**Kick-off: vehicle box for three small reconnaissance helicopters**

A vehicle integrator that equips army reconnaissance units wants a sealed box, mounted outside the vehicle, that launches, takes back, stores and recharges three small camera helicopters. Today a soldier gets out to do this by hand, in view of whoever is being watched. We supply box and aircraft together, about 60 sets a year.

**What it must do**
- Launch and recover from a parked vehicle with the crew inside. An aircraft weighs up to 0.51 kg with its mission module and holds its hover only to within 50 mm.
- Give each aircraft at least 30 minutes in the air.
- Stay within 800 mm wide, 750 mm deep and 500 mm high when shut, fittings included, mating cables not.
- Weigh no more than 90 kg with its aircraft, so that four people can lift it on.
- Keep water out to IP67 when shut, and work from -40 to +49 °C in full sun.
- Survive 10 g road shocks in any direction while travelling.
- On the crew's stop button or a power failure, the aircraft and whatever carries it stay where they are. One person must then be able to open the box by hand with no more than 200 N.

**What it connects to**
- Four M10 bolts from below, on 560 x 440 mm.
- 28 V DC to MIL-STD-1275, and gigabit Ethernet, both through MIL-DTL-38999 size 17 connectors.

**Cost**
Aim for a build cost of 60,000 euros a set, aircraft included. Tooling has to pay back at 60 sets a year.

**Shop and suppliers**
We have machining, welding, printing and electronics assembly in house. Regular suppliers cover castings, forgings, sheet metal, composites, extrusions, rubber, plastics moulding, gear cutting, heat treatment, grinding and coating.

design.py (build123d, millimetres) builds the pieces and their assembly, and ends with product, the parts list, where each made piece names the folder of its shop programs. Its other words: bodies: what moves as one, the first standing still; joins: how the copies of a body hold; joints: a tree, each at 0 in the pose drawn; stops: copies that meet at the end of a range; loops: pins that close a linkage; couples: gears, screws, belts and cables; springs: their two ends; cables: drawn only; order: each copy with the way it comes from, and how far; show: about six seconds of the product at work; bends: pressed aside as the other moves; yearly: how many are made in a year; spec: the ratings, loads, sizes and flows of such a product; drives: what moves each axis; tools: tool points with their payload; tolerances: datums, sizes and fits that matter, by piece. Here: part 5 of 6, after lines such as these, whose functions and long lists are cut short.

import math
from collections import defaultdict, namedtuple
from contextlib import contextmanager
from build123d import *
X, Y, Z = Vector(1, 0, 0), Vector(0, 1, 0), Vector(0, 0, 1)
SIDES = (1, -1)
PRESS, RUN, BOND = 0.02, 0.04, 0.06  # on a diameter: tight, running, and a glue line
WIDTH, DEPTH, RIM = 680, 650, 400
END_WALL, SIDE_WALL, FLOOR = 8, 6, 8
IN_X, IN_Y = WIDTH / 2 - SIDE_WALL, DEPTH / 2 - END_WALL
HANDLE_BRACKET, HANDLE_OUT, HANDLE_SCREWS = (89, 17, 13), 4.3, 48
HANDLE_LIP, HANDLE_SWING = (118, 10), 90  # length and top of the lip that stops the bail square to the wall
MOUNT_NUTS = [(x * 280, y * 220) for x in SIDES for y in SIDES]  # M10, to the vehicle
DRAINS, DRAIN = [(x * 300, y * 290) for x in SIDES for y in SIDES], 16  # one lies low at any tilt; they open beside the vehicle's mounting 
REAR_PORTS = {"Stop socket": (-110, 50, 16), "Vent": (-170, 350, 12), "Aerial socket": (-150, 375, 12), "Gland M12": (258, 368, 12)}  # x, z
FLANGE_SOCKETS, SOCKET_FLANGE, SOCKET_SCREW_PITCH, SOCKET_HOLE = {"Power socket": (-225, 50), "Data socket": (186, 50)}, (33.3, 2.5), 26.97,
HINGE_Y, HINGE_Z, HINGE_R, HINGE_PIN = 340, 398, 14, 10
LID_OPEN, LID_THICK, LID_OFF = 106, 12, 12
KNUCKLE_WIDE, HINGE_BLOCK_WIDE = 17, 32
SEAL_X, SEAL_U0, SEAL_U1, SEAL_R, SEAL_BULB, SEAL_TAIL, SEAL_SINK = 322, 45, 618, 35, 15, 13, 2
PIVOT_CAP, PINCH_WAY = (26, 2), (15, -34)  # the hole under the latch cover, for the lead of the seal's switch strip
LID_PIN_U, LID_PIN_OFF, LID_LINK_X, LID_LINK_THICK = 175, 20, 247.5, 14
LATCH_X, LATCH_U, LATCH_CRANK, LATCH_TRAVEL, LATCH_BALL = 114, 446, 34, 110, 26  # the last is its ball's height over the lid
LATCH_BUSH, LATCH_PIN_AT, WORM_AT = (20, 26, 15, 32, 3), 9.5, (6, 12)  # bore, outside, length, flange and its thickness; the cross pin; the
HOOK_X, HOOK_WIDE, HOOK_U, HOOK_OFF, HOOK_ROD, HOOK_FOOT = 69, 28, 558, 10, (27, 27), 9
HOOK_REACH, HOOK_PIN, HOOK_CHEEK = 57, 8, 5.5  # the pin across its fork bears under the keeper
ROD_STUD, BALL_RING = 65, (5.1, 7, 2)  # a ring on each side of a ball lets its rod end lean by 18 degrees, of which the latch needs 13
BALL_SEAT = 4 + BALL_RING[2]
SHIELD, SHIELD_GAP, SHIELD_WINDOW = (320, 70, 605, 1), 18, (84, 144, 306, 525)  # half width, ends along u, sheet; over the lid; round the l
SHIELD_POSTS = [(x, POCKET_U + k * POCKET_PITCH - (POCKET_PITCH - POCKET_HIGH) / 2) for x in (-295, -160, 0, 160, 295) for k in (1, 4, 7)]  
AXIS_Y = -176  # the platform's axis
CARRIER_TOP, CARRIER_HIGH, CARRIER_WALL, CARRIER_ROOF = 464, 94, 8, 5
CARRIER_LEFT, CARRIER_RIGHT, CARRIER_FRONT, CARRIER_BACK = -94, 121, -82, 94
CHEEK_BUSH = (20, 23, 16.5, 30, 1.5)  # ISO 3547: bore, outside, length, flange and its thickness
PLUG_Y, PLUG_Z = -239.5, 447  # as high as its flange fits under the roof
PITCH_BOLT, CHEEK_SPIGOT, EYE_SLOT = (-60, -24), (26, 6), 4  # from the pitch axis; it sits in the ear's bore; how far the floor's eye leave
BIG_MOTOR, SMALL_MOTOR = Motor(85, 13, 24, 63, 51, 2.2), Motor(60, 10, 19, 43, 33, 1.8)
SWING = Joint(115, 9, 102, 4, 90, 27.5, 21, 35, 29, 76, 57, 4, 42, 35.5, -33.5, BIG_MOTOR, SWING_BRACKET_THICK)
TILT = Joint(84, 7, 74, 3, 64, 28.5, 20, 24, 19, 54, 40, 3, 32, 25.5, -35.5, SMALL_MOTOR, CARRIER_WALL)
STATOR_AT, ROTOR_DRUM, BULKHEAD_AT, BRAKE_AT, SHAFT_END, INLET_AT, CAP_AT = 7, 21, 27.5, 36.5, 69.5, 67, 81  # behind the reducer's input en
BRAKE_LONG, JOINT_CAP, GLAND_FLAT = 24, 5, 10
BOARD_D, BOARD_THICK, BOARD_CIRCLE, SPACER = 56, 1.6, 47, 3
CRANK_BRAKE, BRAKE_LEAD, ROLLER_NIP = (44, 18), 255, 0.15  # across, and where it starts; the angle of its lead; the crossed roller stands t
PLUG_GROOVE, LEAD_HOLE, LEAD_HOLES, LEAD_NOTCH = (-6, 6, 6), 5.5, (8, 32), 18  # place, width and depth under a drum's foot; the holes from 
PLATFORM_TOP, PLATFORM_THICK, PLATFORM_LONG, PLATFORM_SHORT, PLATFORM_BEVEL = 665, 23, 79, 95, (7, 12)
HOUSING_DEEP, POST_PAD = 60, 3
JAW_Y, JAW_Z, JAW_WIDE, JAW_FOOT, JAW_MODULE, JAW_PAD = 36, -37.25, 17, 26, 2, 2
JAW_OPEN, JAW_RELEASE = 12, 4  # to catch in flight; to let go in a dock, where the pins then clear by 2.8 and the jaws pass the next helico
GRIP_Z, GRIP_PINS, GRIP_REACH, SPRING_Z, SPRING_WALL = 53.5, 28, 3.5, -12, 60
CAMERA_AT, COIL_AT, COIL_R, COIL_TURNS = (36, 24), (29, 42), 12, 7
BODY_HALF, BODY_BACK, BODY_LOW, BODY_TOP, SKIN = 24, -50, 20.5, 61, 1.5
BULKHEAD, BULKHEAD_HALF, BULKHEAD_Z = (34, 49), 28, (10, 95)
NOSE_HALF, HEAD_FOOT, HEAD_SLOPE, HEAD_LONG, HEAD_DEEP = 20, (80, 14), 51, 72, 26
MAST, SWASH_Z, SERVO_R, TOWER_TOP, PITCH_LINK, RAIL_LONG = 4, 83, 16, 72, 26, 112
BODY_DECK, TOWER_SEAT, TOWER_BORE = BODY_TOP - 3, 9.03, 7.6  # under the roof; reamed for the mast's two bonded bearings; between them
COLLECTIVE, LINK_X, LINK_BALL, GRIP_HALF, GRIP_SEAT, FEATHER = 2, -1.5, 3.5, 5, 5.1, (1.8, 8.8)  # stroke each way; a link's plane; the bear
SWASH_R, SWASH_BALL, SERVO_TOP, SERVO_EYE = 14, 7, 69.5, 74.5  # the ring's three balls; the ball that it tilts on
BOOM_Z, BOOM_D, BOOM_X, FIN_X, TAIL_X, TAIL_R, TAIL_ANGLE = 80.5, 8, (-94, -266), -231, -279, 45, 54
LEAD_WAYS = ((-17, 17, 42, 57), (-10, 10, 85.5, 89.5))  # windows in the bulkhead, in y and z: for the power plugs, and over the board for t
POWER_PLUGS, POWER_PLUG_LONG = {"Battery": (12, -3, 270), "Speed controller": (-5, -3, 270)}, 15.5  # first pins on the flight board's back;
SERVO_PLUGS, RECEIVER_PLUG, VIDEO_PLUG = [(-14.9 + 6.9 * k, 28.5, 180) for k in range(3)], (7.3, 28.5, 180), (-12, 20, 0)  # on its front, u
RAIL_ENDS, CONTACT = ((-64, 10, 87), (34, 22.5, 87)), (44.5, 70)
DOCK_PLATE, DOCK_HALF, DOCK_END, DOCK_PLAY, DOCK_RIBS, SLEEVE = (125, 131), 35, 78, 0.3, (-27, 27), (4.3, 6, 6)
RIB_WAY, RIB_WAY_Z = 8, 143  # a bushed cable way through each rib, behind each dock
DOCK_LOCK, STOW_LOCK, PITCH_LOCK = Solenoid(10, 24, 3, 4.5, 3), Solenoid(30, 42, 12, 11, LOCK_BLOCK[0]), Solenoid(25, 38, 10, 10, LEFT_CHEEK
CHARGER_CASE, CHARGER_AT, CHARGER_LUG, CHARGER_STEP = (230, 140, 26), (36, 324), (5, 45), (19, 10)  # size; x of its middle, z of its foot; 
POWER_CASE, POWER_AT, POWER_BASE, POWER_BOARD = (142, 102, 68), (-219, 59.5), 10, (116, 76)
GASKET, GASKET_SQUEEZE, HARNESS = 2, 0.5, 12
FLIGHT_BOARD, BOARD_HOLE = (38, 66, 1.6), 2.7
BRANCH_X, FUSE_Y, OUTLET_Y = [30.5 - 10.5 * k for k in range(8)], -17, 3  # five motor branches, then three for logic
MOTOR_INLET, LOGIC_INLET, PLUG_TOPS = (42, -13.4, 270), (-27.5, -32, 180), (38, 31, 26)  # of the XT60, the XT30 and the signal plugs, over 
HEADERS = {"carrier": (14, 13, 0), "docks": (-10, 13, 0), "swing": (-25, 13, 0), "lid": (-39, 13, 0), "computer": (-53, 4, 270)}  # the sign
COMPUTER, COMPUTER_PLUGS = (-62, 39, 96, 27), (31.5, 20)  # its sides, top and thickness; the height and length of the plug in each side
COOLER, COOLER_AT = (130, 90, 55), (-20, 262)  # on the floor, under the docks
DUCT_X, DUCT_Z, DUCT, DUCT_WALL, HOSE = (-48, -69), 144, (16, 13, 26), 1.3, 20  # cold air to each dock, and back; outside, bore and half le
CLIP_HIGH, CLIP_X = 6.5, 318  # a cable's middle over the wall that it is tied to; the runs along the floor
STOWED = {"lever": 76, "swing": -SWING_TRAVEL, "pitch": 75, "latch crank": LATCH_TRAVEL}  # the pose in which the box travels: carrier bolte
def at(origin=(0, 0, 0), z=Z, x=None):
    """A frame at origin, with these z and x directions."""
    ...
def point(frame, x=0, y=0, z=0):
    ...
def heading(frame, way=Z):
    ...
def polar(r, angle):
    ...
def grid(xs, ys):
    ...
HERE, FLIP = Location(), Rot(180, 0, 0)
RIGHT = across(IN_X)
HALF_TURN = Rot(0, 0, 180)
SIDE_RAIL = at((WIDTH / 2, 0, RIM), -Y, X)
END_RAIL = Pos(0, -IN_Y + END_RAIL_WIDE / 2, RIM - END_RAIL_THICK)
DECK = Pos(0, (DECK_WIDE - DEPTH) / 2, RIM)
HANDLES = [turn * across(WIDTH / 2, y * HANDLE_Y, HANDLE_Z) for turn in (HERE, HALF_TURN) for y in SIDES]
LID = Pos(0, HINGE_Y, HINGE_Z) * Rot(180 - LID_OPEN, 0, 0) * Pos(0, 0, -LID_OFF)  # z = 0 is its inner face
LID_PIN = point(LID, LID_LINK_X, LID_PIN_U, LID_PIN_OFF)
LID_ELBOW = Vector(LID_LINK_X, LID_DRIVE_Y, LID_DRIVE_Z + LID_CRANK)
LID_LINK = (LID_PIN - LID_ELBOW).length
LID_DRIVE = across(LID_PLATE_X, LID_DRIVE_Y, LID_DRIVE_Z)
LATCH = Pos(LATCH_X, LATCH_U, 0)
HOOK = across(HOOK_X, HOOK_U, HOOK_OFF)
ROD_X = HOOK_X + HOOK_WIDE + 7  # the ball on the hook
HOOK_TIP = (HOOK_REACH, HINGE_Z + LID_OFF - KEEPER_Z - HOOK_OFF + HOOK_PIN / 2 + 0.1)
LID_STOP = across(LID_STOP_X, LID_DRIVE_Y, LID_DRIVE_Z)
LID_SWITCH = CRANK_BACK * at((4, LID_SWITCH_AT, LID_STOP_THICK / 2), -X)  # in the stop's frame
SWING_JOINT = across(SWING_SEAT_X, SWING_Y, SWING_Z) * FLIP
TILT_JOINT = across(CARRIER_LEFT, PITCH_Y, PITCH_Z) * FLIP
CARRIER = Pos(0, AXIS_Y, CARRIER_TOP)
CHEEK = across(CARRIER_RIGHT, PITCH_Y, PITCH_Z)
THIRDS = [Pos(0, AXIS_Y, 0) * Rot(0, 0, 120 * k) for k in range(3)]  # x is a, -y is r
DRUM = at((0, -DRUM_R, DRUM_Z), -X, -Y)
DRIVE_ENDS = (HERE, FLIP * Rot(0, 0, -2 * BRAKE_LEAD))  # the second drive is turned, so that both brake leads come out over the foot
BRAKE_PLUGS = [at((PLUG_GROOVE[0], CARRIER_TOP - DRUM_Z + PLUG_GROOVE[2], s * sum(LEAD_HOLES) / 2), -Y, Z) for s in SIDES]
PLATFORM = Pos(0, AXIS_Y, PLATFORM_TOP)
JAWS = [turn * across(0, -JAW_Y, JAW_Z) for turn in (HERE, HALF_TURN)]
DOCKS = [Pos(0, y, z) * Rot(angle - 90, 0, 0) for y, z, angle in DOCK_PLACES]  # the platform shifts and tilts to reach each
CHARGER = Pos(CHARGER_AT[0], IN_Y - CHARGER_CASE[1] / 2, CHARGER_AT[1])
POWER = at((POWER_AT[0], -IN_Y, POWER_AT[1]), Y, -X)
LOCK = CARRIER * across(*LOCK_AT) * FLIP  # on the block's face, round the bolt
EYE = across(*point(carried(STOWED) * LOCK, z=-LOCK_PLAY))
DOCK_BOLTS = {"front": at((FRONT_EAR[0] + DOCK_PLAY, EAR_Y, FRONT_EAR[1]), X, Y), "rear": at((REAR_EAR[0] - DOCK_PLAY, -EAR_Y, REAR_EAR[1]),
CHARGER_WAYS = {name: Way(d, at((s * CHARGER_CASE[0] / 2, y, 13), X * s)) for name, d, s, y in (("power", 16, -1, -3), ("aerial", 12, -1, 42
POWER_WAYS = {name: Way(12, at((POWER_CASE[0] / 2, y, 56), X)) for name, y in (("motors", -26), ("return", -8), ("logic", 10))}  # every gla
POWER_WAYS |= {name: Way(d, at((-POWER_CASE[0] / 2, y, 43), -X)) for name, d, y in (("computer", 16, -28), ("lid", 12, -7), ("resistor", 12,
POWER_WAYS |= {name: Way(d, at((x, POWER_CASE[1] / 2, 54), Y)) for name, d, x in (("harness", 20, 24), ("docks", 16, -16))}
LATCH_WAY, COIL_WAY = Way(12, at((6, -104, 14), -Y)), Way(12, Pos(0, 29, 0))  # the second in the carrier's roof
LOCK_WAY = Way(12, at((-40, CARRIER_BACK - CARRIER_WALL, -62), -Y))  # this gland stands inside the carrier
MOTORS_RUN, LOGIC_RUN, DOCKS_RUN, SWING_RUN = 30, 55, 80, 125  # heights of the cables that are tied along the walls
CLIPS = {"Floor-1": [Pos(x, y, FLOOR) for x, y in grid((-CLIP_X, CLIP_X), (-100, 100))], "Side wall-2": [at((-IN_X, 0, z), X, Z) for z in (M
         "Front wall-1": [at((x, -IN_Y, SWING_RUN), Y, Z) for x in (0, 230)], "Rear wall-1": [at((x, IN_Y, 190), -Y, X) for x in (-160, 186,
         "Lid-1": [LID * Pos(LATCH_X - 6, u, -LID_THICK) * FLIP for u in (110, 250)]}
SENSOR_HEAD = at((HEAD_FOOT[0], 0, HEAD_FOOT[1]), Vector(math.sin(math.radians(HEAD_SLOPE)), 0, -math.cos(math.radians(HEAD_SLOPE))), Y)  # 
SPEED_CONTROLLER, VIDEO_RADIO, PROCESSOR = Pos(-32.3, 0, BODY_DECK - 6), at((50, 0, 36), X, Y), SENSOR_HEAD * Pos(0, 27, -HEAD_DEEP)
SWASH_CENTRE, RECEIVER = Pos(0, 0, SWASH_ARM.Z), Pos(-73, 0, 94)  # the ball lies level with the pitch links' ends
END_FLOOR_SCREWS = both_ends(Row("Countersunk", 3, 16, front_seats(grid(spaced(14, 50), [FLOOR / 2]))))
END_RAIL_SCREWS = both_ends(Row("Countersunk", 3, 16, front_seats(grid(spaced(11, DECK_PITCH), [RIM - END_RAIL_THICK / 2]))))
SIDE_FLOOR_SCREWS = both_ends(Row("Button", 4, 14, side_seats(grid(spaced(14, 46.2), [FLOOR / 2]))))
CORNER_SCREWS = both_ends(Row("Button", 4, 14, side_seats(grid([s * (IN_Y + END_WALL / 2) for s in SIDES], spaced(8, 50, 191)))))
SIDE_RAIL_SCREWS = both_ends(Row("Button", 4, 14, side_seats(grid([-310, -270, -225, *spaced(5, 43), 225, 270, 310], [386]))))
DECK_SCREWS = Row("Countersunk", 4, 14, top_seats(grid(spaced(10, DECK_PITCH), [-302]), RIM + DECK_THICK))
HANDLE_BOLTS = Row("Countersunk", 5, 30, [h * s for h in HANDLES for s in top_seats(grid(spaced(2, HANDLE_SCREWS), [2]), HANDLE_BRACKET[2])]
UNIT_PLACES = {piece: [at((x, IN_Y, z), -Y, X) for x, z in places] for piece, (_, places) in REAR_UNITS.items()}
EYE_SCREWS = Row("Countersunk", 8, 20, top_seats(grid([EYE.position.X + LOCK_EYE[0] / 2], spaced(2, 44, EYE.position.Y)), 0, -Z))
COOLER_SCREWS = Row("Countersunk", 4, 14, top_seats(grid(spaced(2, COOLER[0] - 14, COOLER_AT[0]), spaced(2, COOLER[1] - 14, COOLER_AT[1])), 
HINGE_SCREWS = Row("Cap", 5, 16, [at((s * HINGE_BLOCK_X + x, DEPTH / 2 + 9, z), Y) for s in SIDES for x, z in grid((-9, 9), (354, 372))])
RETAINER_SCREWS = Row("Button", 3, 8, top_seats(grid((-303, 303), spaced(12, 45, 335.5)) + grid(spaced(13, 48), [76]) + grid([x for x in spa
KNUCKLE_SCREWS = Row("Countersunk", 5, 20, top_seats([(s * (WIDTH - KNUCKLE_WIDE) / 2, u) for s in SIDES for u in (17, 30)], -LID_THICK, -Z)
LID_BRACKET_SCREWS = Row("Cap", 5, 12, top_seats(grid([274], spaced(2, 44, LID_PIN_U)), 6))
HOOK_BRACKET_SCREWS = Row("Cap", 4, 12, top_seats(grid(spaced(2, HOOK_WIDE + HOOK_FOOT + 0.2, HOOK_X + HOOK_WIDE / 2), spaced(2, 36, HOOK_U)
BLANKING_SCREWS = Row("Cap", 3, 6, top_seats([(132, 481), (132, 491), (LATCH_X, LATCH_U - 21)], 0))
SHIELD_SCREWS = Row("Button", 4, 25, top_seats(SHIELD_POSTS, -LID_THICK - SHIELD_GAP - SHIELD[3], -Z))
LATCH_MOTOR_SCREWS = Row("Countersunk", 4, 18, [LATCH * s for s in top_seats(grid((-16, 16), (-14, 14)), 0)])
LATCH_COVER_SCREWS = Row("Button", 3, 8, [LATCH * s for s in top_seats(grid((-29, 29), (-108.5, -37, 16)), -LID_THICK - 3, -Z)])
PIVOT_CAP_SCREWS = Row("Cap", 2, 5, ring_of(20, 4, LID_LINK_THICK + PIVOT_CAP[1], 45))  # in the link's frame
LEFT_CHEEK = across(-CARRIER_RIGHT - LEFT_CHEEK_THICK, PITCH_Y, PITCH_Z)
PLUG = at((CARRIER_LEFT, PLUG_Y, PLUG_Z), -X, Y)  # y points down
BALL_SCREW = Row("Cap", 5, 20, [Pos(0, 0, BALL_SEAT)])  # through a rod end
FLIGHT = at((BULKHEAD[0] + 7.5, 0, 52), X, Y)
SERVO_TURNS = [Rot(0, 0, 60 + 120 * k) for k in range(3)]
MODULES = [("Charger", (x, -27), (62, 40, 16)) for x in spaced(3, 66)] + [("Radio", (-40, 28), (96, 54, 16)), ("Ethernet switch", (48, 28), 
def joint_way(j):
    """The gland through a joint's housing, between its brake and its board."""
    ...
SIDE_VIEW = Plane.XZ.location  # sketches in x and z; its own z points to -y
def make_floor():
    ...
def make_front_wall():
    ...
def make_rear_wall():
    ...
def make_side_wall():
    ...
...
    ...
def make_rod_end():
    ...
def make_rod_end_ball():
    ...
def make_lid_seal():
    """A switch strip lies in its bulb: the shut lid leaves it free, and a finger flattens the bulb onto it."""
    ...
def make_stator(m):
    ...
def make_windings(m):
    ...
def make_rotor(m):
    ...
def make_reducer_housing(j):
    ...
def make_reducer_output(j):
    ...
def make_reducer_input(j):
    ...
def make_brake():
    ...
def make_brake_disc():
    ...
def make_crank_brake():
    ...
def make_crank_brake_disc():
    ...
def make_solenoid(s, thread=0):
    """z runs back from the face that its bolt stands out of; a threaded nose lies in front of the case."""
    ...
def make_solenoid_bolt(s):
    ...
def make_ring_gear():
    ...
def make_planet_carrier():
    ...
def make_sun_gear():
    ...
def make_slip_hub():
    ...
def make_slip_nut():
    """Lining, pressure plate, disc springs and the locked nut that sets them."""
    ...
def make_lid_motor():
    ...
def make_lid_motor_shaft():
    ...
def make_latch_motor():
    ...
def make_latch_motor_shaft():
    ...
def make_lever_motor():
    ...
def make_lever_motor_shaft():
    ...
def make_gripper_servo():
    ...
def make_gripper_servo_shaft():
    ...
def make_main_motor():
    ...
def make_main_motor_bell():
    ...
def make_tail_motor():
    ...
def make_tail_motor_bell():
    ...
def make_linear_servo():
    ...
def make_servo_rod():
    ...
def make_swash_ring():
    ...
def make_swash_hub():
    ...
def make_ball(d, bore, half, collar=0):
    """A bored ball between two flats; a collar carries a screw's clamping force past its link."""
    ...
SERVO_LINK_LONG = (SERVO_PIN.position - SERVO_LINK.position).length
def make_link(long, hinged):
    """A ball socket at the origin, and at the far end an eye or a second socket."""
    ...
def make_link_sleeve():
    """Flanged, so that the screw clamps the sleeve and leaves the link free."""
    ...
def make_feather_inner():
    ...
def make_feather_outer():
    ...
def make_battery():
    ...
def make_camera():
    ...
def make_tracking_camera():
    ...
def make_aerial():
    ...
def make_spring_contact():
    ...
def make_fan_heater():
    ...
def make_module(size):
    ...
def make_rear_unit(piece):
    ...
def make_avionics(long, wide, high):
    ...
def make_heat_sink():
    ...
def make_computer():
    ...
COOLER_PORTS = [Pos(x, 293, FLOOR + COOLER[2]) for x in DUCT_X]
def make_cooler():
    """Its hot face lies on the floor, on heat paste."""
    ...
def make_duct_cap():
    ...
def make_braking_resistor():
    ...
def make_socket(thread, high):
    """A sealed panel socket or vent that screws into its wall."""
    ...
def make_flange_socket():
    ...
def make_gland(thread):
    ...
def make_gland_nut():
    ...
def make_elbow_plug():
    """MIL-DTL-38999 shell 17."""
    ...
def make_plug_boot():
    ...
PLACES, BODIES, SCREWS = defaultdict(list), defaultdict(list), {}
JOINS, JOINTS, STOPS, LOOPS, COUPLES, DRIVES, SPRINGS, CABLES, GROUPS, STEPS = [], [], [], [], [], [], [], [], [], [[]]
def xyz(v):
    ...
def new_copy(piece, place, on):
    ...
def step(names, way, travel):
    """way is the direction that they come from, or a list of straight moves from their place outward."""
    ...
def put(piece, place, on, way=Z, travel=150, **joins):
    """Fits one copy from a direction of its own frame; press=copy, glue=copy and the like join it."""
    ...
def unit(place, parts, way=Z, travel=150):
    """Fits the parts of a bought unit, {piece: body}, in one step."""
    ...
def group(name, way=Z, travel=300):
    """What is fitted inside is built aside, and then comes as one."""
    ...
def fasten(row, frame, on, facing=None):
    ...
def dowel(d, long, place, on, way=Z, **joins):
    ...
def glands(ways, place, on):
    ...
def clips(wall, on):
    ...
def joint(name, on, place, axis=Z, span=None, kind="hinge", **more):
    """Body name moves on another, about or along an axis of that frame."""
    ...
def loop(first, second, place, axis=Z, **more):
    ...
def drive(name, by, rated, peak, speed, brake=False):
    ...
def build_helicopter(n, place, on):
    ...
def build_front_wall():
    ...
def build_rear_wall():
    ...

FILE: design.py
def build_lid():
    on = "lid"
    lid = put("Lid", LID, on)
    for place, side in zip(LID_KNUCKLES, SIDES):
        knuckle = put("Lid knuckle", LID * place, on, Y)
        put("Bush 10x15", LID * place * at((0, 0, -side * KNUCKLE_WIDE / 2), -Z * side), on, press=knuckle)
    fasten(KNUCKLE_SCREWS, LID, on)
    put("Lid seal", LID, on)
    put("Seal retainer", LID, on)
    fasten(RETAINER_SCREWS, LID, on)
    put("Lid bracket", LID * LID_BRACKET, on, Y)
    fasten(LID_BRACKET_SCREWS, LID, on)
    motor = unit(LID * LATCH, {"Latch motor": on, "Latch motor shaft": "latch crank"}, -Z)
    fasten(LATCH_MOTOR_SCREWS, LID, on)
    put("Latch cover", LID * LATCH_COVER, on, glue=lid)
    fasten(LATCH_COVER_SCREWS, LID, on)
    glands([LATCH_WAY], LID * LATCH_COVER, on)
    put("Screw plug", LID * LATCH_COVER * RELEASE_PLUG, on, travel=20)
    put("Latch bush", LID * LATCH, on, press=lid)
    fasten(BLANKING_SCREWS, LID, on)
    clips(lid, on)
    step([new_copy("Shield spacer", LID * Pos(*place, -LID_THICK) * FLIP, on) for place in SHIELD_POSTS], heading(LID, -Z), 30)
    put("Sun shield", LID * Pos(0, 0, -LID_THICK - SHIELD_GAP - SHIELD[3]), on, -Z)
    fasten(SHIELD_SCREWS, LID, on)
    hub = LID * LATCH * Rot(0, 0, 90)
    crank = put("Latch crank", hub, "latch crank")
    dowel(3, 20, hub * Pos(0, 0, LATCH_PIN_AT) * SIDE_VIEW * Pos(0, 0, -10), "latch crank", press=crank)
    bracket = put("Hook bracket", LID, on)
    fasten(HOOK_BRACKET_SCREWS, LID, on)
    with group("latch hook", heading(LID)):
        hook = put("Latch hook", LID * HOOK, "latch hook")
        dowel(HOOK_PIN, HOOK_WIDE, LID * HOOK * Pos(*HOOK_TIP), "latch hook", press=hook)
    dowel(6, 45, LID * HOOK * Pos(0, 0, -8.5), on, -Z, press=bracket)
    balls = [hub * Pos(LATCH_CRANK, 0, LATCH_BALL), LID * HOOK * Pos(*HOOK_ROD, ROD_X - HOOK_X)]
    line = balls[1].position - balls[0].position
    for ball, body in zip(balls, ("latch crank", "latch hook")):
        put("Ball ring", ball * Pos(0, 0, -BALL_SEAT), body, travel=15)
    with group("latch rod", heading(LID)):
        put("Latch rod", at(balls[0].position + line / 2 + line.normalized() * ROD_STUD / 2, line), "latch rod")
        for ball, way, body in zip(balls, (-line, line), ("latch crank", "latch hook")):
            eye = at(ball.position, way, heading(ball).cross(way))
            put("Lock nut", eye * Pos(0, 0, -29.5), "latch rod", travel=30)
            step([new_copy("Rod end", eye, "latch rod"), new_copy("Rod end ball", ball * Rot(90, 0, 0), body)], heading(eye), 30)
    for ball, body in zip(balls, ("latch crank", "latch hook")):
        put("Ball ring", ball * Pos(0, 0, BALL_SEAT - BALL_RING[2]), body, travel=15)
        fasten(BALL_SCREW, ball, body)
    joint(on, "frame", HINGE_BLOCKS[0], span=[0, LID_OPEN + 0.05], after=STOWED)
    joint("latch crank", on, hub, span=[0, LATCH_TRAVEL], holds_by=motor)
    joint("latch hook", on, LID * HOOK)
    joint("latch rod", "latch crank", at(balls[0].position, line), kind="ball")
    loop("latch rod", "latch hook", balls[1], type="ball")
    drive("latch crank", motor, 2.5, 5, 120)


def build_lid_link():
    place = at(LID_ELBOW, X, LID_PIN - LID_ELBOW)
    with group("lid link", Z):
        link = put("Lid link", place, "lid link")
        for seat in (FLIP, Pos(LID_LINK, 0, LID_LINK_THICK)):
            put("Bush 8x15", place * seat, "lid link", press=link)
        put("Pivot cap", place * Pos(0, 0, LID_LINK_THICK), "lid link")
        fasten(PIVOT_CAP_SCREWS, place, "lid link")
    put("Shoulder screw", place * Pos(0, 0, -1.5), "lid crank", travel=30)
    put("Shoulder screw", place * Pos(LID_LINK, 0, LID_LINK_THICK + 1.5) * FLIP, "lid", travel=30)
    joint("lid link", "lid crank", place)
    loop("lid link", "lid", place * Pos(LID_LINK, 0, 0))


def build_box():
    # Every seam of the shell, and every screw through it or the lid, is bedded on polysulphide sealant, which is not drawn
    on = "frame"
    floor = put("Floor", HERE, on)
    clips(floor, on)
    for place in MOUNT_NUTS:
        put("Mounting nut", Pos(*place), on, press=floor)
    for place in DRAINS:
        put("Drain valve", Pos(*place), on, travel=20)
    put("Lock eye", EYE, on)
    fasten(EYE_SCREWS, HERE, on)
    put("Battery cooler", HERE, on)
    fasten(COOLER_SCREWS, HERE, on)
    for name, way, build in (("front wall", -Y, build_front_wall), ("rear wall", Y, build_rear_wall)):
        with group(name, way, 700):
            build()
        fasten(END_FLOOR_SCREWS, HERE, on, way)
    for turn in (HERE, HALF_TURN):
        put("End rail", turn * END_RAIL, on, [Z * 11, -Y * 120])
        fasten(END_RAIL_SCREWS, HERE, on, heading(turn, -Y))
    for side, turn in (("right", HERE), ("left", HALF_TURN)):
        put("Side rail", turn * SIDE_RAIL, on, X)
        with group(f"{side} wall", heading(turn, X)):
            clips(put("Side wall", turn * RIGHT, on), on)
        for row in (SIDE_FLOOR_SCREWS, CORNER_SCREWS, SIDE_RAIL_SCREWS):
            fasten(row, HERE, on, heading(turn, X))
    for place in HINGE_BLOCKS:
        put("Hinge block", place, on, X)
    fasten(HINGE_SCREWS, HERE, on)
    put("Deck", DECK, on, -Y)
    fasten(DECK_SCREWS, HERE, on)
    for n, place in enumerate(HANDLES, 1):
        handle = put("Handle", place * Pos(0, 0, HANDLE_OUT), f"handle {n}")
        joint(f"handle {n}", on, place * Pos(0, 0, HANDLE_OUT), -X, [0, HANDLE_SWING], holds_by="hand")
        STOPS.append({"joint": f"handle {n}", "at": HANDLE_SWING, "between": [handle, put("Handle bracket", place, on)]})
    fasten(HANDLE_BOLTS, HERE, on)
    with group("lid", Z + Y, 300):
        build_lid()
    for n, side in enumerate(SIDES, 1):
        dowel(10, 50, at((side * (WIDTH / 2 - 50), HINGE_Y, HINGE_Z), X * side), on, press=f"Hinge block-{n}")
    build_lid_link()
    with group("helicopter 1"):
        build_helicopter(1, PLATFORM, "helicopter 1")
    for (piece, place), s in grid(zip(("Driven jaw", "Following jaw"), JAWS), SIDES):
        dowel(3, 16, PLATFORM * place * at((JAW_Y - BODY_HALF + GRIP_REACH, GRIP_Z - JAW_Z, s * GRIP_PINS / 2), -X, Y), piece.lower(), [Z * 25, X * 300], press=f"{piece}-1")
    joint("helicopter 1", "platform", PLATFORM, Z, [0, 150], "slide", comes_out=True, holds_by="load", after={"gripper": JAW_RELEASE})


build_box()


def cable(d, *runs, finish="black rubber"):
    """Each run is a body, a frame and points in that frame; the corners between them are rounded, to three diameters or more where the legs allow."""
    stops = [(on, point(frame, *p)) for on, frame, *points in runs for p in points]
    legs = [b - a for (_, a), (_, b) in zip(stops, stops[1:])]
    turns = [0, *(0.02 + math.tan(math.radians(a.get_angle(b)) / 2) for a, b in zip(legs, legs[1:])), 0]
    through = [(*stops[0], legs[0])]
    for (on, corner), before, after, last, turn, next_ in zip(stops[1:], legs, legs[1:], turns, turns[1:], turns[2:]):
        easy = max(3.1 * d * turn, min(6 * d, 0.47 * before.length, 0.47 * after.length))
        bend = min(easy, 0.97 * before.length * turn / (turn + last), 0.97 * after.length * turn / (turn + next_))
        through += [(on, corner - before.normalized() * bend, before), (on, corner + after.normalized() * bend, after)]
    through.append((*stops[-1], legs[-1]))
    CABLES.append({"d": d, "finish": finish, "through": [[on, xyz(p), xyz(way.normalized())] for on, p, way in through]})


def port(name):
    x, z, *_ = (REAR_PORTS | FLANGE_SOCKETS)[name]
    return at((x, DEPTH / 2 - 12, z), -Y, X)


def leaving(case, way, out=45):
    """The run through a gland, from inside its case."""
    return "frame", case * way.seat, (0, 0, -9), (0, 0, out)


def entering(case, way, out=45):
    return "frame", case * way.seat, (0, 0, out), (0, 0, -9)


def cores(d, way, x, y, top):
    """Inside the power case a cable's sheath ends at its gland, and its cores come straight down on to their plug."""
    seat = POWER_WAYS[way].seat
    cable(d, ("frame", POWER, (x, y, top), (x, y, seat.position.Z)), ("frame", POWER * seat, (0, 0, -11 - 2 * d), (0, 0, -8)))


def wire_supply():
    """Single cores of 6 mm2 carry the motors' current and the return, and one of 2.5 mm2 the logic's."""
    on, left, floor, high = "frame", CLIP_HIGH - IN_X, FLOOR + CLIP_HIGH, POWER_WAYS["motors"].seat.position.Z
    (filter_,), (first, second), (relay,), (precharge,), _ = UNIT_PLACES.values()
    (x, y, _), (large, small, _), out = MOTOR_INLET, PLUG_TOPS, POWER_AT[0] - POWER_CASE[0] / 2 - left
    for s in SIDES:
        cable(5, (on, port("Power socket"), (4 * s, 0, 0), (4 * s, 0, 40)), (on, filter_, (20 + 4 * s, 12, 44), (20 + 4 * s, 12, 20)))
    cable(5, (on, filter_, (48, -14, 14)), (on, first, (-24, -16, 14)))
    cable(5, (on, first, (0, 20, 20)), (on, second, (0, -20, 20)))
    cable(5, (on, second, (-24, 8, 14)), (on, HERE, (-200, 309, 174), (-316, 309, 160), (left, 290, 70), (left, 240, MOTORS_RUN), (left, -190, MOTORS_RUN)), entering(POWER, POWER_WAYS["motors"], out),
          (on, POWER, (x, y - 7.2, high), (x, y - 7.2, large)))
    cable(5, (on, filter_, (-35, -27, 10), (-38, -77, 12)), (on, HERE, (-CLIP_X, 240, floor), (-CLIP_X, -170, floor), (-CLIP_X, -215, 48)), entering(POWER, POWER_WAYS["return"], out),
          (on, POWER, (x, y, high), (x, y, large)))
    cable(4, (on, filter_, (-48, -10, 10), (-66, -14, 16)), (on, HERE, (left, 240, LOGIC_RUN), (left, -190, LOGIC_RUN)), entering(POWER, POWER_WAYS["logic"], out),
          (on, POWER, (48, 10, high), (LOGIC_INLET[0] - 5, LOGIC_INLET[1], high), (LOGIC_INLET[0] - 5, LOGIC_INLET[1], small)))
    cable(3, (on, filter_, (30, 27, 18), (30, 100, 18)), (on, relay, (-60, -10, 18), (-28, -10, 18)))  # the relay's supply
    cable(4, (on, port("Stop socket"), (0, 0, 0), (0, 0, 24), (22, 22, 22), (22, 130, 16)), (on, relay, (24, -35, 20)))
    cable(3, (on, relay, (-6, -35, 14)), (on, second, (-6, 20, 14)))
    cable(3, (on, relay, (-20, -35, 14), (-34, -60, 28), (-34, -118, 28)), (on, first, (-24, 6, 28)))
    for contactor, y in ((first, -14), (second, 14)):
        cable(2.5, (on, precharge, (10, y, 12)), (on, contactor, (-24, -y, 12)))


def wire_power_case():
    _, small, signal = PLUG_TOPS
    for x, way, d in zip(BRANCH_X, ("harness", "harness", "harness", "swing", "lid", "computer", "docks"), (4, 4, 3, 3, 3, 3, 3.5)):
        cores(d, way, x, OUTLET_Y, small)
    cores(3, "resistor", BRANCH_X[3], OUTLET_Y + 2, small)
    for (plug, (x, y, angle)), way, d, middle in zip(HEADERS.items(), ("harness", "docks", "swing", "lid", "computer"), (3.5, 3, 2.5, 2, 3), (11, 5, 3, 2, 13)):
        cores(d, way, x + polar(middle, angle)[0], y + polar(middle, angle)[1], signal)


def wire_computer():
    """One screened cable brings the computer its supply, both CAN pairs, the camera's pair and the bolts' signals; a second takes Ethernet to the switch."""
    on, (left, right, _, thick), (height, long), side, rear = "frame", COMPUTER, COMPUTER_PLUGS, IN_X - CLIP_HIGH, IN_Y - CLIP_HIGH
    y, ports = thick / 2 - IN_Y, MODULES[4][1][0] + MODULES[4][2][0] / 2
    cable(8, leaving(POWER, POWER_WAYS["computer"], 33), (on, HERE, (left - long - 13, y, height), (left - long, y, height)))
    for way, runs in (("computer", [(on, HERE, (right + long, y, height), (240, y, height), (side, -265, MOTORS_RUN), (side, 260, MOTORS_RUN), (300, rear, 36), (207, rear, 40), (207, rear, 255), (190, 273, 300))]),
                      ("data", [(on, port("Data socket"), (0, 0, 0), (0, 0, 20)), (on, HERE, (186, 293, 110), (186, rear, 160), (186, rear, 250), (187, 290, 295))])):
        seat = CHARGER_WAYS[way].seat
        cable(5, *runs, (on, CHARGER * seat, (0, 0, 37), (0, 0, ports - seat.position.X)))


def wire_lid():
    on, floor, (relay,) = "frame", FLOOR + CLIP_HIGH, UNIT_PLACES["Edge relay"]
    cable(5, leaving(POWER, POWER_WAYS["lid"], 36), (on, HERE, (-84, -306, 104), (60, -306, 104), (250, -290, floor), (CLIP_X, -250, floor), (CLIP_X, 185, floor), (306, 236, 70)), (on, LID_DRIVE, (-14, -190, 37), (-14, -168, 37)))
    cable(4, (on, LID_DRIVE, (0, 40, 37), (0, 71, 37)), (on, port("Gland M12"), (0, 0, 26), (0, 0, -48)), ("lid", LID, (215, 0, -44), (150, 50, -19)),
          *(("lid", clip, (0, y, CLIP_HIGH)) for clip, y in zip(CLIPS["Lid-1"], (36, -34))), ("lid", LID * LATCH_COVER * LATCH_WAY.seat, (0, 0, 34), (0, 0, -14)))
    for s in SIDES:  # the two leads of the switch strip in the seal
        lid = LID * Pos(0.7 * s, 0, 0)
        cable(1.2, ("lid", lid * LATCH_COVER * LATCH_WAY.seat, (0, 0, -11 + 0.7 * s)), ("lid", lid * LATCH, (PINCH_WAY[0], -93 - 0.7 * s, -26), (*PINCH_WAY, -24), (*PINCH_WAY, 4.5)), ("lid", lid, (LATCH_X + 24, LATCH_U - 20, 2), (LATCH_X + 23, 580, 2), (LATCH_X + 23, 596, 4), (LATCH_X + 23, SEAL_U1 - 4, 4)))
    cable(2.5, (on, port("Gland M12"), (0, 0, -2), (0, 0, 9), (-8, -30, 9)), (on, relay, (4, 20, 12)))  # the strip's pair, out of the latch motor's cable
    cable(3, (on, relay, (24, 0, 12), (55, 0, 20)), (on, LID_DRIVE, (28, -40, 37)))  # the relay's supply and its reversing contact
    cable(2.5, (on, LID_STOP * LID_SWITCH, (0, 0, -15), (0, 0, -27)), (on, HERE, (300, 303, 354), (300, 285, 354)), (on, LID_DRIVE, (28, 40, 37)))


def wire_docks():
    on, beside = "frame", (56, 0, 150)
    cable(7, leaving(CHARGER, CHARGER_WAYS["docks"], 48), (on, HERE, (199, 302, 312), (104, 292, 312), (50, 287, 304)), *((on, dock, beside) for dock in DOCKS[1:]), (on, HERE, (36, 292, 88), (36, 292, FLOOR + COOLER[2])))
    for dock in DOCKS:
        cable(4, (on, dock, beside, (44, 0, RIB_WAY_Z), (20, 0, RIB_WAY_Z)))
        for s in SIDES:
            cable(2, (on, dock, beside, (DOCK_END + 4, s * 31, 140), (DOCK_END + 4, s * 38, CONTACT[1]), (CONTACT[0] + 4, s * 38, CONTACT[1]), (CONTACT[0], s * DOCK_HALF, CONTACT[1])))
        for seat, start in zip(DOCK_BOLTS.values(), ([beside], [(-20, 0, RIB_WAY_Z), (-35, 0, RIB_WAY_Z), (-37, 0, 156), (-80, 0, 156)])):
            end = math.copysign(DOCK_END + 7, seat.position.X)
            for s in SIDES:  # the solenoid's two leads
                cable(1.2, (on, dock * Pos(0, 0.7 * s, 0), *start, (end, seat.position.Y, 140)), (on, dock * Pos(0, 0.7 * s, 0) * seat, (0, 0, 36), (0, 0, DOCK_LOCK.nose + DOCK_LOCK.long)))
    for x, port_ in zip(DUCT_X, COOLER_PORTS):  # hoses, from the cooler up through the docks
        ends = [point(port_, z=12), *(point(dock, x, s * DUCT[2], DUCT_Z) for dock in DOCKS[::-1] for s in SIDES)]
        for low, high in zip(ends[::2], ends[1::2]):
            cable(HOSE, (on, HERE, low, high), finish="blue rubber")


def wire_box():
    on, left, rear, front = "frame", CLIP_HIGH - IN_X, IN_Y - CLIP_HIGH, CLIP_HIGH - IN_Y
    inlet, level, radio = SWING_JOINT * joint_way(SWING).seat, CHARGER_AT[1] + 13, MODULES[3]
    cable(3, (on, port("Aerial socket"), (0, 0, 0), (0, 0, 23)), entering(CHARGER, CHARGER_WAYS["aerial"], 50), (on, CHARGER, (radio[1][0] - radio[2][0] / 2, 42, 13)))
    cable(6.5, leaving(POWER, POWER_WAYS["swing"], 36), (on, HERE, (-84, front, SWING_RUN), (300, front, SWING_RUN), (300, -250, 130), (300, -140, 210)), (on, inlet, (0, 0, 60), (0, 0, -10)))
    cable(4, leaving(POWER, POWER_WAYS["resistor"], 36), (on, HERE, (-84, -312, 114), (262, -312, 114), (290, -311, 160), (290, -311, 237)))
    cable(8, leaving(POWER, POWER_WAYS["docks"], 50), (on, HERE, (-250, -205, 150), (left, -170, DOCKS_RUN), (left, 190, DOCKS_RUN), (-300, 262, 36), (-230, 250, 16), (-165, 270, 20), (-160, 286, 100), (-160, 288, 160),
          (-160, rear, 180), (-160, rear, level)), entering(CHARGER, CHARGER_WAYS["power"], 81))
    for piece, (x, y), (_, wide, _) in MODULES:  # short leads of 0.75 mm2 along the channel between the modules
        side = y + math.copysign(wide / 2, -y)
        cable(3.5, (on, CHARGER, (-107, -3, 13), (-92, -3, 7), (x - 16, -3, 7), (x - 8, side, 8)))
        if piece == "Charger":
            cable(3.5, (on, CHARGER, (x + 8, side, 16), (x + 16, -3, 17), (96, -3, 17), (107, -3, 13)))
    cable(2.5, (on, CHARGER, (8, 36, 12), (18, 36, 12)))
    cable(HARNESS, leaving(POWER, POWER_WAYS["harness"], 48), (on, CLAMP, (0, -64, HARNESS / 2), (0, 62, HARNESS / 2)),
          (on, HERE, (-292, -232, 362), (-285, -226, 186), (-206, -226, 186), (-206, -240, 350)), ("carrier", PLUG, (0, 52, 99), (0, 21, 88)))

def wire_carrier():
    on, inlet = "carrier", (CARRIER_LEFT + 12, PLUG_Y - AXIS_Y, PLUG_Z - CARRIER_TOP)
    front, rear = [inlet, (-50, -62, -20), (20, -58, -22)], [inlet, (-50, -62, -22), (28, -52, -24), (40, -10, -14), (34, 24, -20)]
    for third, lead in zip(THIRDS, (front[:2], [*front, (48, -10, -18)], [*rear, (-20, 48, -22)])):  # two pairs of 2.5 mm2 from the plug, and from them a pair of 1.5 mm2 to each drum
        cable(7, (on, CARRIER, *lead), (on, third * DRUM, (-24, -74, 0), (-24, -30, 0)))
        for end, side, plug in zip(DRIVE_ENDS, SIDES, BRAKE_PLUGS):
            cable(3.5, (on, third * DRUM, (-24, -30, 2 * side), (-24, -22, 7 * side), (-20, -15, 8.5 * side)))
            cable(2.5, (on, third * DRUM * end, (22, 0, 8), (32, 0, 8), (36, 0, 10.5)))
            (x, y, _), (to_board, to_brake) = plug.position, (side * a for a in LEAD_HOLES)
            cable(1.4, (on, third * DRUM * end * Rot(0, 0, 238), (27, 0, 8)), (on, third * DRUM, (x - 2, -33, to_board), (x, -40, to_board), (x, y - 2.5, to_board)), (on, third * DRUM * plug, (-4.5 * side, 0, 2.5)))
            cable(1.4, (on, third * DRUM * end * Rot(0, 0, BRAKE_LEAD), (19, 0, 35.8), (38, 0, 36.3)), (on, third * DRUM, (x - 2.5, -41.7, to_brake + side), (x, -46, to_brake), (x, y - 3, to_brake)),
                  (on, third * DRUM * plug, (4.5 * side, 0, 2.5)))
    cable(6, (on, CARRIER, *rear, (26, 62, -40)), (on, TILT_JOINT * joint_way(TILT).seat, (0, 0, 40), (0, 0, -8)))
    cable(4, (on, CARRIER, *front, (30, -40, -44)), (on, CHEEK, (-22, 0, -89), (-8, 0, -86)))
    cable(3, (on, CARRIER, *rear, (-20, 44, -30), (-40, 50, -56)), (on, CARRIER * LOCK_WAY.seat, (0, 0, 24), (0, 0, -22)), (on, LOCK, (0, 22, 74), (0, 0, 76), (0, 0, STOW_LOCK.nose + STOW_LOCK.long)))
    cable(3, (on, CARRIER, inlet, (-58, -62, -22), (-52, -62, -60)), (on, LEFT_CHEEK * Pos(*PITCH_BOLT), (0, 0, PITCH_LOCK.nose + PITCH_LOCK.long + 22), (0, 0, PITCH_LOCK.nose + PITCH_LOCK.long)))
    # The coiled lead is 530 long for a lift of 175, and both its ends are held in glands
    top, quarters = PLATFORM_TOP - HOUSING_DEEP - CARRIER_TOP - 4, 4 * COIL_TURNS
    coil = [(COIL_AT[0] + x, COIL_AT[1] + y, top - 1.05 * (quarters - k)) for k in range(quarters + 1) for x, y in [polar(COIL_R * math.sqrt(2), 90 * k + 135)]]
    low, high = coil[:2], [(x, y, z + CARRIER_TOP - PLATFORM_TOP) for x, y, z in coil[2:]]
    cable(4, (on, CARRIER, *rear, (4, 30, -20)), (on, CARRIER * COIL_WAY.seat, (0, 0, -8), (0, 0, 80), (6, 26, 100)), (on, CARRIER, *low), ("platform", PLATFORM, *high, (*COIL_AT, -HOUSING_DEEP - 2), (*COIL_AT, -30), (34, 34, -30)))
    cable(3, ("platform", PLATFORM, (34, 18, -35), (33, 10, -42), (33, -0.5, -42)))
    for j, place, body in ((SWING, SWING_JOINT, "frame"), (TILT, TILT_JOINT, on)):
        back = place * Pos(0, 0, j.input_end)
        cable(2.5, (body, back, (0, 18, 7 - CAP_AT), (0, 24, -BRAKE_AT - BRAKE_LONG), (0, 24, 2.5 - BULKHEAD_AT), (0, j.motor.gap / 2 + 3, -STATOR_AT - (j.motor.long + j.motor.stack) / 2)))
        cable(2.5, (body, back, (-12, -19, 7 - CAP_AT), (-12, -17, -BRAKE_AT - BRAKE_LONG)))


def wire_helicopter(on, place):
    """Battery, speed controller, servos and video have flat leads. The battery's lies in a loop, which lets the belly come down far enough for a hand."""
    back, front, (_, _, low, high) = FLIGHT.position.X, FLIGHT.position.X + FLIGHT_BOARD[2], LEAD_WAYS[1]
    (battery, z), (rotors, _) = ((x - half, FLIGHT.position.Z + y + 1) for (x, y, _), half in zip(POWER_PLUGS.values(), (2.5, 3.75)))
    plugs, over, mouth = back - POWER_PLUG_LONG, (low + high) / 2, FLIGHT.position.Z + RECEIVER_PLUG[1] + 3
    cable(1.6, (on, place, (plugs, battery, z), (plugs - 5.2, battery, z), (plugs - 5.2, 20.5, z - 2), (32, 20.5, 43), (32, 20.5, 31.5), (32, -16, 31.5), (BULKHEAD[0] - 7, -16, 31.5)))
    cable(1.6, (on, place, (plugs, rotors, z), (plugs - 5.2, rotors, z), (plugs - 5.2, -17.5, 56.2), (-14, -17.5, 56.2), (-21, -10, 55)))
    cable(2.5, (on, place, (-21, 4, 56.3), (-13, 0, 56.3)))
    cable(2.5, (on, place, (-29, 0, BODY_DECK), (-29, 0, 70), (-44, 0, 78), (-56, 0, BOOM_Z), (TAIL_X + 7, 0, BOOM_Z)))

    def through(x, y):
        """From a plug at x on the board's top edge, through the window at y, and down behind the bulkhead."""
        return (front + 1.5, x, mouth), (front + 1.5, x, over), (31, y, over), (31, y, 70)

    around = (23, -17, 64), (4, -24, 63), (-24, -15, 65), (-44, -2, 77), (-56, -1, BOOM_Z + 1)
    cable(1.2, (on, place, *through(RECEIVER_PLUG[0], 5), *around, (RECEIVER.position.X, 0, BOOM_Z + 1), (RECEIVER.position.X, 0, BOOM_Z + 5), RECEIVER.position))
    cable(1.2, (on, place, (53, -12, 59.5), (53, -12, 68), (47.5, 2.5, 78), (47.5, 2.5, over), (31, 2.5, over), (31, 2.5, 70), *around, (FIN_X + 2, 0, BOOM_Z + 2)), (on, place * Pos(FIN_X, 0, BOOM_Z) * AERIAL, (0, 0, -26), (0, 0, -6)))
    rounds = ([(20, 21, 66)], [(24, 20, 64), (7, 27, 64), (-26, 13, 65), (-27, 5, 66)], [(26, -12, 66), (17, -23, 66)])
    for turn, (x, _, _), y, way in zip(SERVO_TURNS, SERVO_PLUGS[::-1], (0, -3, -6), rounds):
        cable(1, (on, place, *through(x, y), *way, tuple(point(turn, SERVO_R + 4, 0, 66))))
    for s in SIDES:
        cable(1.5, (on, place, (front, 12.8 + 2.3 * s, 22.2), (47.5, 12.8 + 2.3 * s, 27), (47.5, s * 17, 60), (CONTACT[0], s * 18, CONTACT[1]), (CONTACT[0], s * (BULKHEAD_HALF - 2), CONTACT[1])))
    for start in (point(FLIGHT, *VIDEO_PLUG[:2], FLIGHT_BOARD[2] + 4.3), (53, 6, 59.5)):  # switched supply and data from the flight board, and on to the video radio
        cable(1.2, (on, place, start, (58, tuple(start)[1] / 2, 72), (80, 0, 76)), (on, place * SENSOR_HEAD, (0, 53, -HEAD_DEEP - 3), (0, 53, 3 - HEAD_DEEP)), (on, place * PROCESSOR, (0, 22, 3)))
    cable(1, (on, place * UP_CAMERA, (0, 0, -8), (6, 0, -14)), (on, place * SENSOR_HEAD, (4, 53, -HEAD_DEEP - 3), (4, 53, 4 - HEAD_DEEP)), (on, place * PROCESSOR, (4, 22, 3)))
    for _, seat in HEAD_CAMERAS:
        cable(1, (on, place * PROCESSOR, (seat.position.X / 3, (seat.position.Y - 27) / 2, 5.5)), (on, place * SENSOR_HEAD * seat, (0, 0, -12), (0, 0, -8)))


wire_supply()
wire_power_case()
wire_computer()
wire_lid()
wire_docks()
wire_box()
wire_carrier()
wire_helicopter("helicopter 1", PLATFORM)
for place in DOCKS[1:]:
    wire_helicopter("frame", place)


def copies(piece, shape):
    return [place * shape for place in PLACES[piece]]


if __name__ == "__main__":
    assembly = Compound(children=[
        *copies("Floor", make_floor()),  # Floor
        *copies("Front wall", make_front_wall()),  # Front wall
        *copies("Rear wall", make_rear_wall()),  # Rear wall
        *copies("Side wall", make_side_wall()),  # Side wall
        *copies("Side rail", make_side_rail()),  # Side rail
        *copies("End rail", make_end_rail()),  # End rail
        *copies("Deck", make_deck()),  # Deck
        *copies("Hinge block", make_hinge_block()),  # Hinge block
        *copies("Lid knuckle", make_lid_knuckle()),  # Lid knuckle
        *copies("Lid bracket", make_lid_bracket()),  # Lid bracket
        *copies("Lid link", make_lid_link()),  # Lid link
        *copies("Lid crank", make_lid_crank()),  # Lid crank
        *copies("Lid motor plate", make_lid_motor_plate()),  # Lid motor plate
        *copies("Lid stop", make_lid_stop()),  # Lid stop
        *copies("Latch hook", make_latch_hook()),  # Latch hook
        *copies("Hook bracket", make_hook_bracket()),  # Hook bracket
        *copies("Latch cover", make_latch_cover()),  # Latch cover
        *copies("Keeper", make_keeper()),  # Keeper
        *copies("Right arm", make_right_arm()),  # Right arm
        *copies("Left arm", make_left_arm()),  # Left arm
        *copies("Arm cover", make_arm_cover()),  # Arm cover
        *copies("Cross bar", make_cross_bar()),  # Cross bar
        *copies("Swing bracket", make_swing_bracket()),  # Swing bracket
        *copies("Left bracket", make_left_bracket()),  # Left bracket
        *copies("Arm stop", make_arm_stop()),  # Arm stop
        *copies("Swing housing", make_swing_housing()),  # Swing housing
        *copies("Pitch housing", make_pitch_housing()),  # Pitch housing
        *copies("Swing cap", make_swing_cap()),  # Swing cap
        *copies("Pitch cap", make_pitch_cap()),  # Pitch cap
        *copies("Carrier", make_carrier()),  # Carrier
        *copies("Carrier cover", make_carrier_cover()),  # Carrier cover
        *copies("Cheek", make_cheek()),  # Cheek
        *copies("Left cheek", make_left_cheek()),  # Left cheek
        *copies("Post", make_post()),  # Post
        *copies("Lock block", make_lock_block()),  # Lock block
        *copies("Lock eye", make_lock_eye()),  # Lock eye
        *copies("Saddle", make_saddle()),  # Saddle
        *copies("Lever", make_lever()),  # Lever
        *copies("Drum", make_drum()),  # Drum
        *copies("Drum cap", make_drum_cap()),  # Drum cap
        *copies("Left crank", make_left_crank()),  # Left crank
        *copies("Right crank", make_right_crank()),  # Right crank
        *copies("Strut", make_strut()),  # Strut
        *copies("Strut plug", make_strut_plug()),  # Strut plug
        *copies("Harness clamp", make_harness_clamp()),  # Harness clamp
        *copies("Dock rib", make_dock_rib()),  # Dock rib
        *copies("Power case", make_power_case()),  # Power case
        *copies("Power case lid", make_power_lid()),  # Power case lid
        *copies("Charger case", make_charger_case()),  # Charger case
        *copies("Rotor hub", make_rotor_hub()),  # Rotor hub
        *copies("Blade grip", make_blade_grip()),  # Blade grip
        *copies("Boom", make_boom()),  # Boom
        *copies("Lid", make_lid()),  # Lid
        *copies("Seal retainer", make_seal_retainer()),  # Seal retainer
        *copies("Sun shield", make_sun_shield()),  # Sun shield
        *copies("Platform", make_platform()),  # Platform
        *copies("Driven jaw", make_driven_jaw()),  # Driven jaw
        *copies("Following jaw", make_following_jaw()),  # Following jaw
        *copies("Gripper frame", make_gripper_frame()),  # Gripper frame
        *copies("Charger case lid", make_charger_lid()),  # Charger case lid
        *copies("Gear plate", make_gear_plate()),  # Gear plate
        *copies("Rotor cup", make_rotor_cup()),  # Rotor cup
        *copies("Swing rotor shaft", make_swing_rotor_shaft()),  # Swing rotor shaft
        *copies("Pitch rotor shaft", make_pitch_rotor_shaft()),  # Pitch rotor shaft
        *copies("Output hub", make_output_hub()),  # Output hub
        *copies("Top rail", make_top_rail()),  # Top rail
        *copies("Handle bracket", make_handle_bracket()),  # Handle bracket
        *copies("Pivot cap", make_pivot_cap()),  # Pivot cap
        *copies("Latch crank", make_latch_crank()),  # Latch crank
        *copies("Stub axle", make_stub_axle()),  # Stub axle
        *copies("Trunnion", make_trunnion()),  # Trunnion
        *copies("Lever shaft", make_lever_shaft()),  # Lever shaft
        *copies("Shaft cap", make_shaft_cap()),  # Shaft cap
        *copies("Drive shaft", make_drive_shaft()),  # Drive shaft
        *copies("Mast", make_mast()),  # Mast
        *copies("Knuckle", make_knuckle()),  # Knuckle
        *copies("Cross", make_cross()),  # Cross
        *copies("Fork", make_fork()),  # Fork
        *copies("Handle", make_handle()),  # Handle
        *copies("Jaw spring", make_jaw_spring()),  # Jaw spring
        *copies("Main blade", make_main_blade()),  # Main blade
        *copies("Airframe", make_airframe()),  # Airframe
        *copies("Belly", make_belly()),  # Belly
        *copies("Tail cone", make_tail_cone()),  # Tail cone
        *copies("Nose", make_nose()),  # Nose
        *copies("Sensor head", make_sensor_head()),  # Sensor head
        *copies("Fin", make_fin()),  # Fin
        *copies("Gripper housing", make_gripper_housing()),  # Gripper housing
        *copies("Plug cover", make_plug_cover()),  # Plug cover
        *copies("Lever pad", make_lever_pad()),  # Lever pad
        *copies("Dock", make_dock()),  # Dock
        *copies("Tail rotor", make_tail_rotor()),  # Tail rotor
        *copies("Tail mount", make_tail_mount()),  # Tail mount
        *copies("Stop pad", make_stop_pad()),  # Stop pad
        *copies("Post pad", make_post_pad()),  # Post pad
        *copies("Jaw pad", make_jaw_pad()),  # Jaw pad
        *copies("Power case gasket", make_power_gasket()),  # Power case gasket
        *copies("Charger case gasket", make_charger_gasket()),  # Charger case gasket
        *copies("Servo board", make_servo_board()),  # Servo board
        *copies("Power board", make_power_board()),  # Power board
        *copies("Flight board", make_flight_board()),  # Flight board
        *copies("Stator 85", make_stator(BIG_MOTOR)),  # Stator 85
        *copies("Windings 85", make_windings(BIG_MOTOR)),  # Windings 85
        *copies("Rotor 85", make_rotor(BIG_MOTOR)),  # Rotor 85
        *copies("Stator 60", make_stator(SMALL_MOTOR)),  # Stator 60
        *copies("Windings 60", make_windings(SMALL_MOTOR)),  # Windings 60
        *copies("Rotor 60", make_rotor(SMALL_MOTOR)),  # Rotor 60
        *copies("Swing reducer housing", make_reducer_housing(SWING)),  # Swing reducer housing
        *copies("Swing reducer output", make_reducer_output(SWING)),  # Swing reducer output
        *copies("Swing reducer input", make_reducer_input(SWING)),  # Swing reducer input
        *copies("Pitch reducer housing", make_reducer_housing(TILT)),  # Pitch reducer housing
        *copies("Pitch reducer output", make_reducer_output(TILT)),  # Pitch reducer output
        *copies("Pitch reducer input", make_reducer_input(TILT)),  # Pitch reducer input
        *copies("Ring gear", make_ring_gear()),  # Ring gear
        *copies("Planet carrier", make_planet_carrier()),  # Planet carrier
        *copies("Sun gear", make_sun_gear()),  # Sun gear
        *copies("Crossed roller outer ring", make_roller_outer_ring()),  # Crossed roller outer ring
        *copies("Crossed roller inner ring", make_roller_inner_ring()),  # Crossed roller inner ring
        *copies("Brake", make_brake()),  # Brake
        *copies("Brake disc", make_brake_disc()),  # Brake disc
        *copies("Crank brake", make_crank_brake()),  # Crank brake
        *copies("Crank brake disc", make_crank_brake_disc()),  # Crank brake disc
        *copies("Dock solenoid", make_solenoid(DOCK_LOCK)),  # Dock solenoid
        *copies("Dock bolt", make_solenoid_bolt(DOCK_LOCK)),  # Dock bolt
        *copies("Stow solenoid", make_solenoid(STOW_LOCK, 20)),  # Stow solenoid
        *copies("Stow bolt", make_solenoid_bolt(STOW_LOCK)),  # Stow bolt
        *copies("Pitch solenoid", make_solenoid(PITCH_LOCK, 16)),  # Pitch solenoid
        *copies("Pitch bolt", make_solenoid_bolt(PITCH_LOCK)),  # Pitch bolt
        *copies("Lid motor", make_lid_motor()),  # Lid motor
        *copies("Lid motor shaft", make_lid_motor_shaft()),  # Lid motor shaft
        *copies("Latch motor", make_latch_motor()),  # Latch motor
        *copies("Latch motor shaft", make_latch_motor_shaft()),  # Latch motor shaft
        *copies("Lever motor", make_lever_motor()),  # Lever motor
        *copies("Lever motor shaft", make_lever_motor_shaft()),  # Lever motor shaft
        *copies("Gripper servo", make_gripper_servo()),  # Gripper servo
        *copies("Gripper servo shaft", make_gripper_servo_shaft()),  # Gripper servo shaft
        *copies("Main motor", make_main_motor()),  # Main motor
        *copies("Main motor bell", make_main_motor_bell()),  # Main motor bell
        *copies("Tail motor", make_tail_motor()),  # Tail motor
        *copies("Tail motor bell", make_tail_motor_bell()),  # Tail motor bell
        *copies("Linear servo", make_linear_servo()),  # Linear servo
        *copies("Servo rod", make_servo_rod()),  # Servo rod
        *copies("Feathering bearing inner", make_feather_inner()),  # Feathering bearing inner
        *copies("Feathering bearing outer", make_feather_outer()),  # Feathering bearing outer
        *copies("Link sleeve", make_link_sleeve()),  # Link sleeve
        *copies("Swashplate ring", make_swash_ring()),  # Swashplate ring
        *copies("Swashplate hub", make_swash_hub()),  # Swashplate hub
        *copies("Pitch link", make_link(PITCH_LINK, True)),  # Pitch link
        *copies("Swashplate ball", make_ball(SWASH_BALL, MAST + RUN, 2.6)),  # Swashplate ball
        *copies("Guide link", make_link(SERVO_LINK_LONG, True)),  # Guide link
        *copies("Servo link", make_link(SERVO_LINK_LONG, False)),  # Servo link
        *copies("Link ball", make_ball(LINK_BALL, 1.7, 1.3, 1.8)),  # Link ball
        *copies("Battery", make_battery()),  # Battery
        *copies("Speed controller", make_avionics(22, 24, 6)),  # Speed controller
        *copies("Video processor", make_avionics(32, 44, 5.5)),  # Video processor
        *copies("Heat sink", make_heat_sink()),  # Heat sink
        *copies("Video radio", make_avionics(28, 47, 6)),  # Video radio
        *copies("Satellite receiver", make_avionics(14, 14, 5.5)),  # Satellite receiver
        *copies("Daylight camera", make_camera()),  # Daylight camera
        *copies("Thermal camera", make_camera()),  # Thermal camera
        *copies("Tracking camera", make_tracking_camera()),  # Tracking camera
        *copies("Whip aerial", make_aerial()),  # Whip aerial
        *copies("Contact pad", make_ring(0, 4.9, 2)),  # Contact pad
        *copies("Spring contact", make_spring_contact()),  # Spring contact
        *copies("Fan heater", make_fan_heater()),  # Fan heater
        *copies("Battery cooler", make_cooler()),  # Battery cooler
        *copies("Duct cap", make_duct_cap()),  # Duct cap
        *copies("Charger", make_module(MODULES[0][2])),  # Charger
        *copies("Radio", make_module(MODULES[3][2])),  # Radio
        *copies("Ethernet switch", make_module(MODULES[4][2])),  # Ethernet switch
        *copies("Vision computer", make_computer()),  # Vision computer
        *copies("Input filter", make_rear_unit("Input filter")),  # Input filter
        *copies("Contactor", make_rear_unit("Contactor")),  # Contactor
        *copies("Safety relay", make_rear_unit("Safety relay")),  # Safety relay
        *copies("Precharge resistor", make_rear_unit("Precharge resistor")),  # Precharge resistor
        *copies("Edge relay", make_rear_unit("Edge relay")),  # Edge relay
        *copies("Braking resistor", make_braking_resistor()),  # Braking resistor
        *copies("Power socket", make_flange_socket()),  # Power socket
        *copies("Data socket", make_flange_socket()),  # Data socket
        *copies("Stop socket", make_socket(16, 18)),  # Stop socket
        *copies("Vent", make_socket(12, 7)),  # Vent
        *copies("Aerial socket", make_socket(12, 16)),  # Aerial socket
        *copies("Carrier socket", make_flange_socket()),  # Carrier socket
        *copies("Gland M12", make_gland(12)),  # Gland M12
        *copies("Gland nut", make_gland_nut()),  # Gland nut
        *copies("Gland M16", make_gland(16)),  # Gland M16
        *copies("Gland M20", make_gland(20)),  # Gland M20
        *copies("Cable clip", make_cable_clip()),  # Cable clip
        *copies("Brake plug", make_avionics(9, 4.2, 3.2)),  # Brake plug
        *copies("Sleeve", make_ring(*SLEEVE)),  # Sleeve
        *copies("Elbow plug", make_elbow_plug()),  # Elbow plug
        *copies("Plug boot", make_plug_boot()),  # Plug boot
        *copies("Lid seal", make_lid_seal()),  # Lid seal
        *copies("Shaft seal", make_shaft_seal()),  # Shaft seal
        *copies("O-ring", make_o_ring()),  # O-ring
        *copies("Encoder magnet", make_ring(0, 6, 2.5)),  # Encoder magnet
        *copies("Bush 8x10", make_bush(8, 10, 10, 15)),  # Bush 8x10
        *copies("Cable bush", make_bush(6, RIB_WAY, 10, 11)),  # Cable bush
        *copies("Bush 8x15", make_bush(8, 10, 15, 15)),  # Bush 8x15
        *copies("Bush 10x15", make_bush(10, 12, 15, 18)),  # Bush 10x15
        *copies("Latch bush", make_metal_bush(*LATCH_BUSH)),  # Latch bush
        *copies("Cheek bush", make_metal_bush(*CHEEK_BUSH)),  # Cheek bush
        *copies("Slip hub", make_slip_hub()),  # Slip hub
        *copies("Slip nut", make_slip_nut()),  # Slip nut
        *copies("Parallel key", make_key()),  # Parallel key
        *copies("Set screw M5x10", make_set_screw(5, 10)),  # Set screw M5x10
        *copies("Screw plug", make_screw_plug()),  # Screw plug
        *copies("Lid switch", make_lid_switch()),  # Lid switch
        *copies("Shield spacer", make_ring(4.3, 8, SHIELD_GAP)),  # Shield spacer
        *copies("Drain valve", make_drain()),  # Drain valve
        *copies("Shoulder screw", make_shoulder_screw()),  # Shoulder screw
        *copies("Rod end", make_rod_end()),  # Rod end
        *copies("Rod end ball", make_rod_end_ball()),  # Rod end ball
        *copies("Latch rod", make_stud(5, ROD_STUD)),  # Latch rod
        *copies("Lock nut", make_lock_nut()),  # Lock nut
        *copies("Mounting nut", make_blind_nut()),  # Mounting nut
        *copies("Washer M4", make_ring(4.3, 12, 1)),  # Washer M4
        *copies("Washer M5", make_ring(5.3, 20, 1.5)),  # Washer M5
        *copies("Lever spacer", make_ring(15.1, 19, 3)),  # Lever spacer
        *copies("Ball ring", make_ring(*BALL_RING)),  # Ball ring
        *copies("Board spacer", make_ring(2.7, 5, SPACER)),  # Board spacer
        *copies("Bearing 608 inner ring", make_inner_ring("608")),  # Bearing 608 inner ring
        *copies("Bearing 608 outer ring", make_outer_ring("608")),  # Bearing 608 outer ring
        *copies("Bearing 684 inner ring", make_inner_ring("684")),  # Bearing 684 inner ring
        *copies("Bearing 684 outer ring", make_outer_ring("684")),  # Bearing 684 outer ring
        *copies("Bearing 688 inner ring", make_inner_ring("688")),  # Bearing 688 inner ring
        *copies("Bearing 688 outer ring", make_outer_ring("688")),  # Bearing 688 outer ring
        *copies("Bearing 6902 inner ring", make_inner_ring("6902")),  # Bearing 6902 inner ring
        *copies("Bearing 6902 outer ring", make_outer_ring("6902")),  # Bearing 6902 outer ring
        *copies("Button screw M3x8", make_screw("Button", 3, 8)),  # Button screw M3x8
        *copies("Button screw M4x8", make_screw("Button", 4, 8)),  # Button screw M4x8
        *copies("Button screw M4x14", make_screw("Button", 4, 14)),  # Button screw M4x14
        *copies("Button screw M4x16", make_screw("Button", 4, 16)),  # Button screw M4x16
        *copies("Button screw M4x25", make_screw("Button", 4, 25)),  # Button screw M4x25
        *copies("Button screw M5x8", make_screw("Button", 5, 8)),  # Button screw M5x8
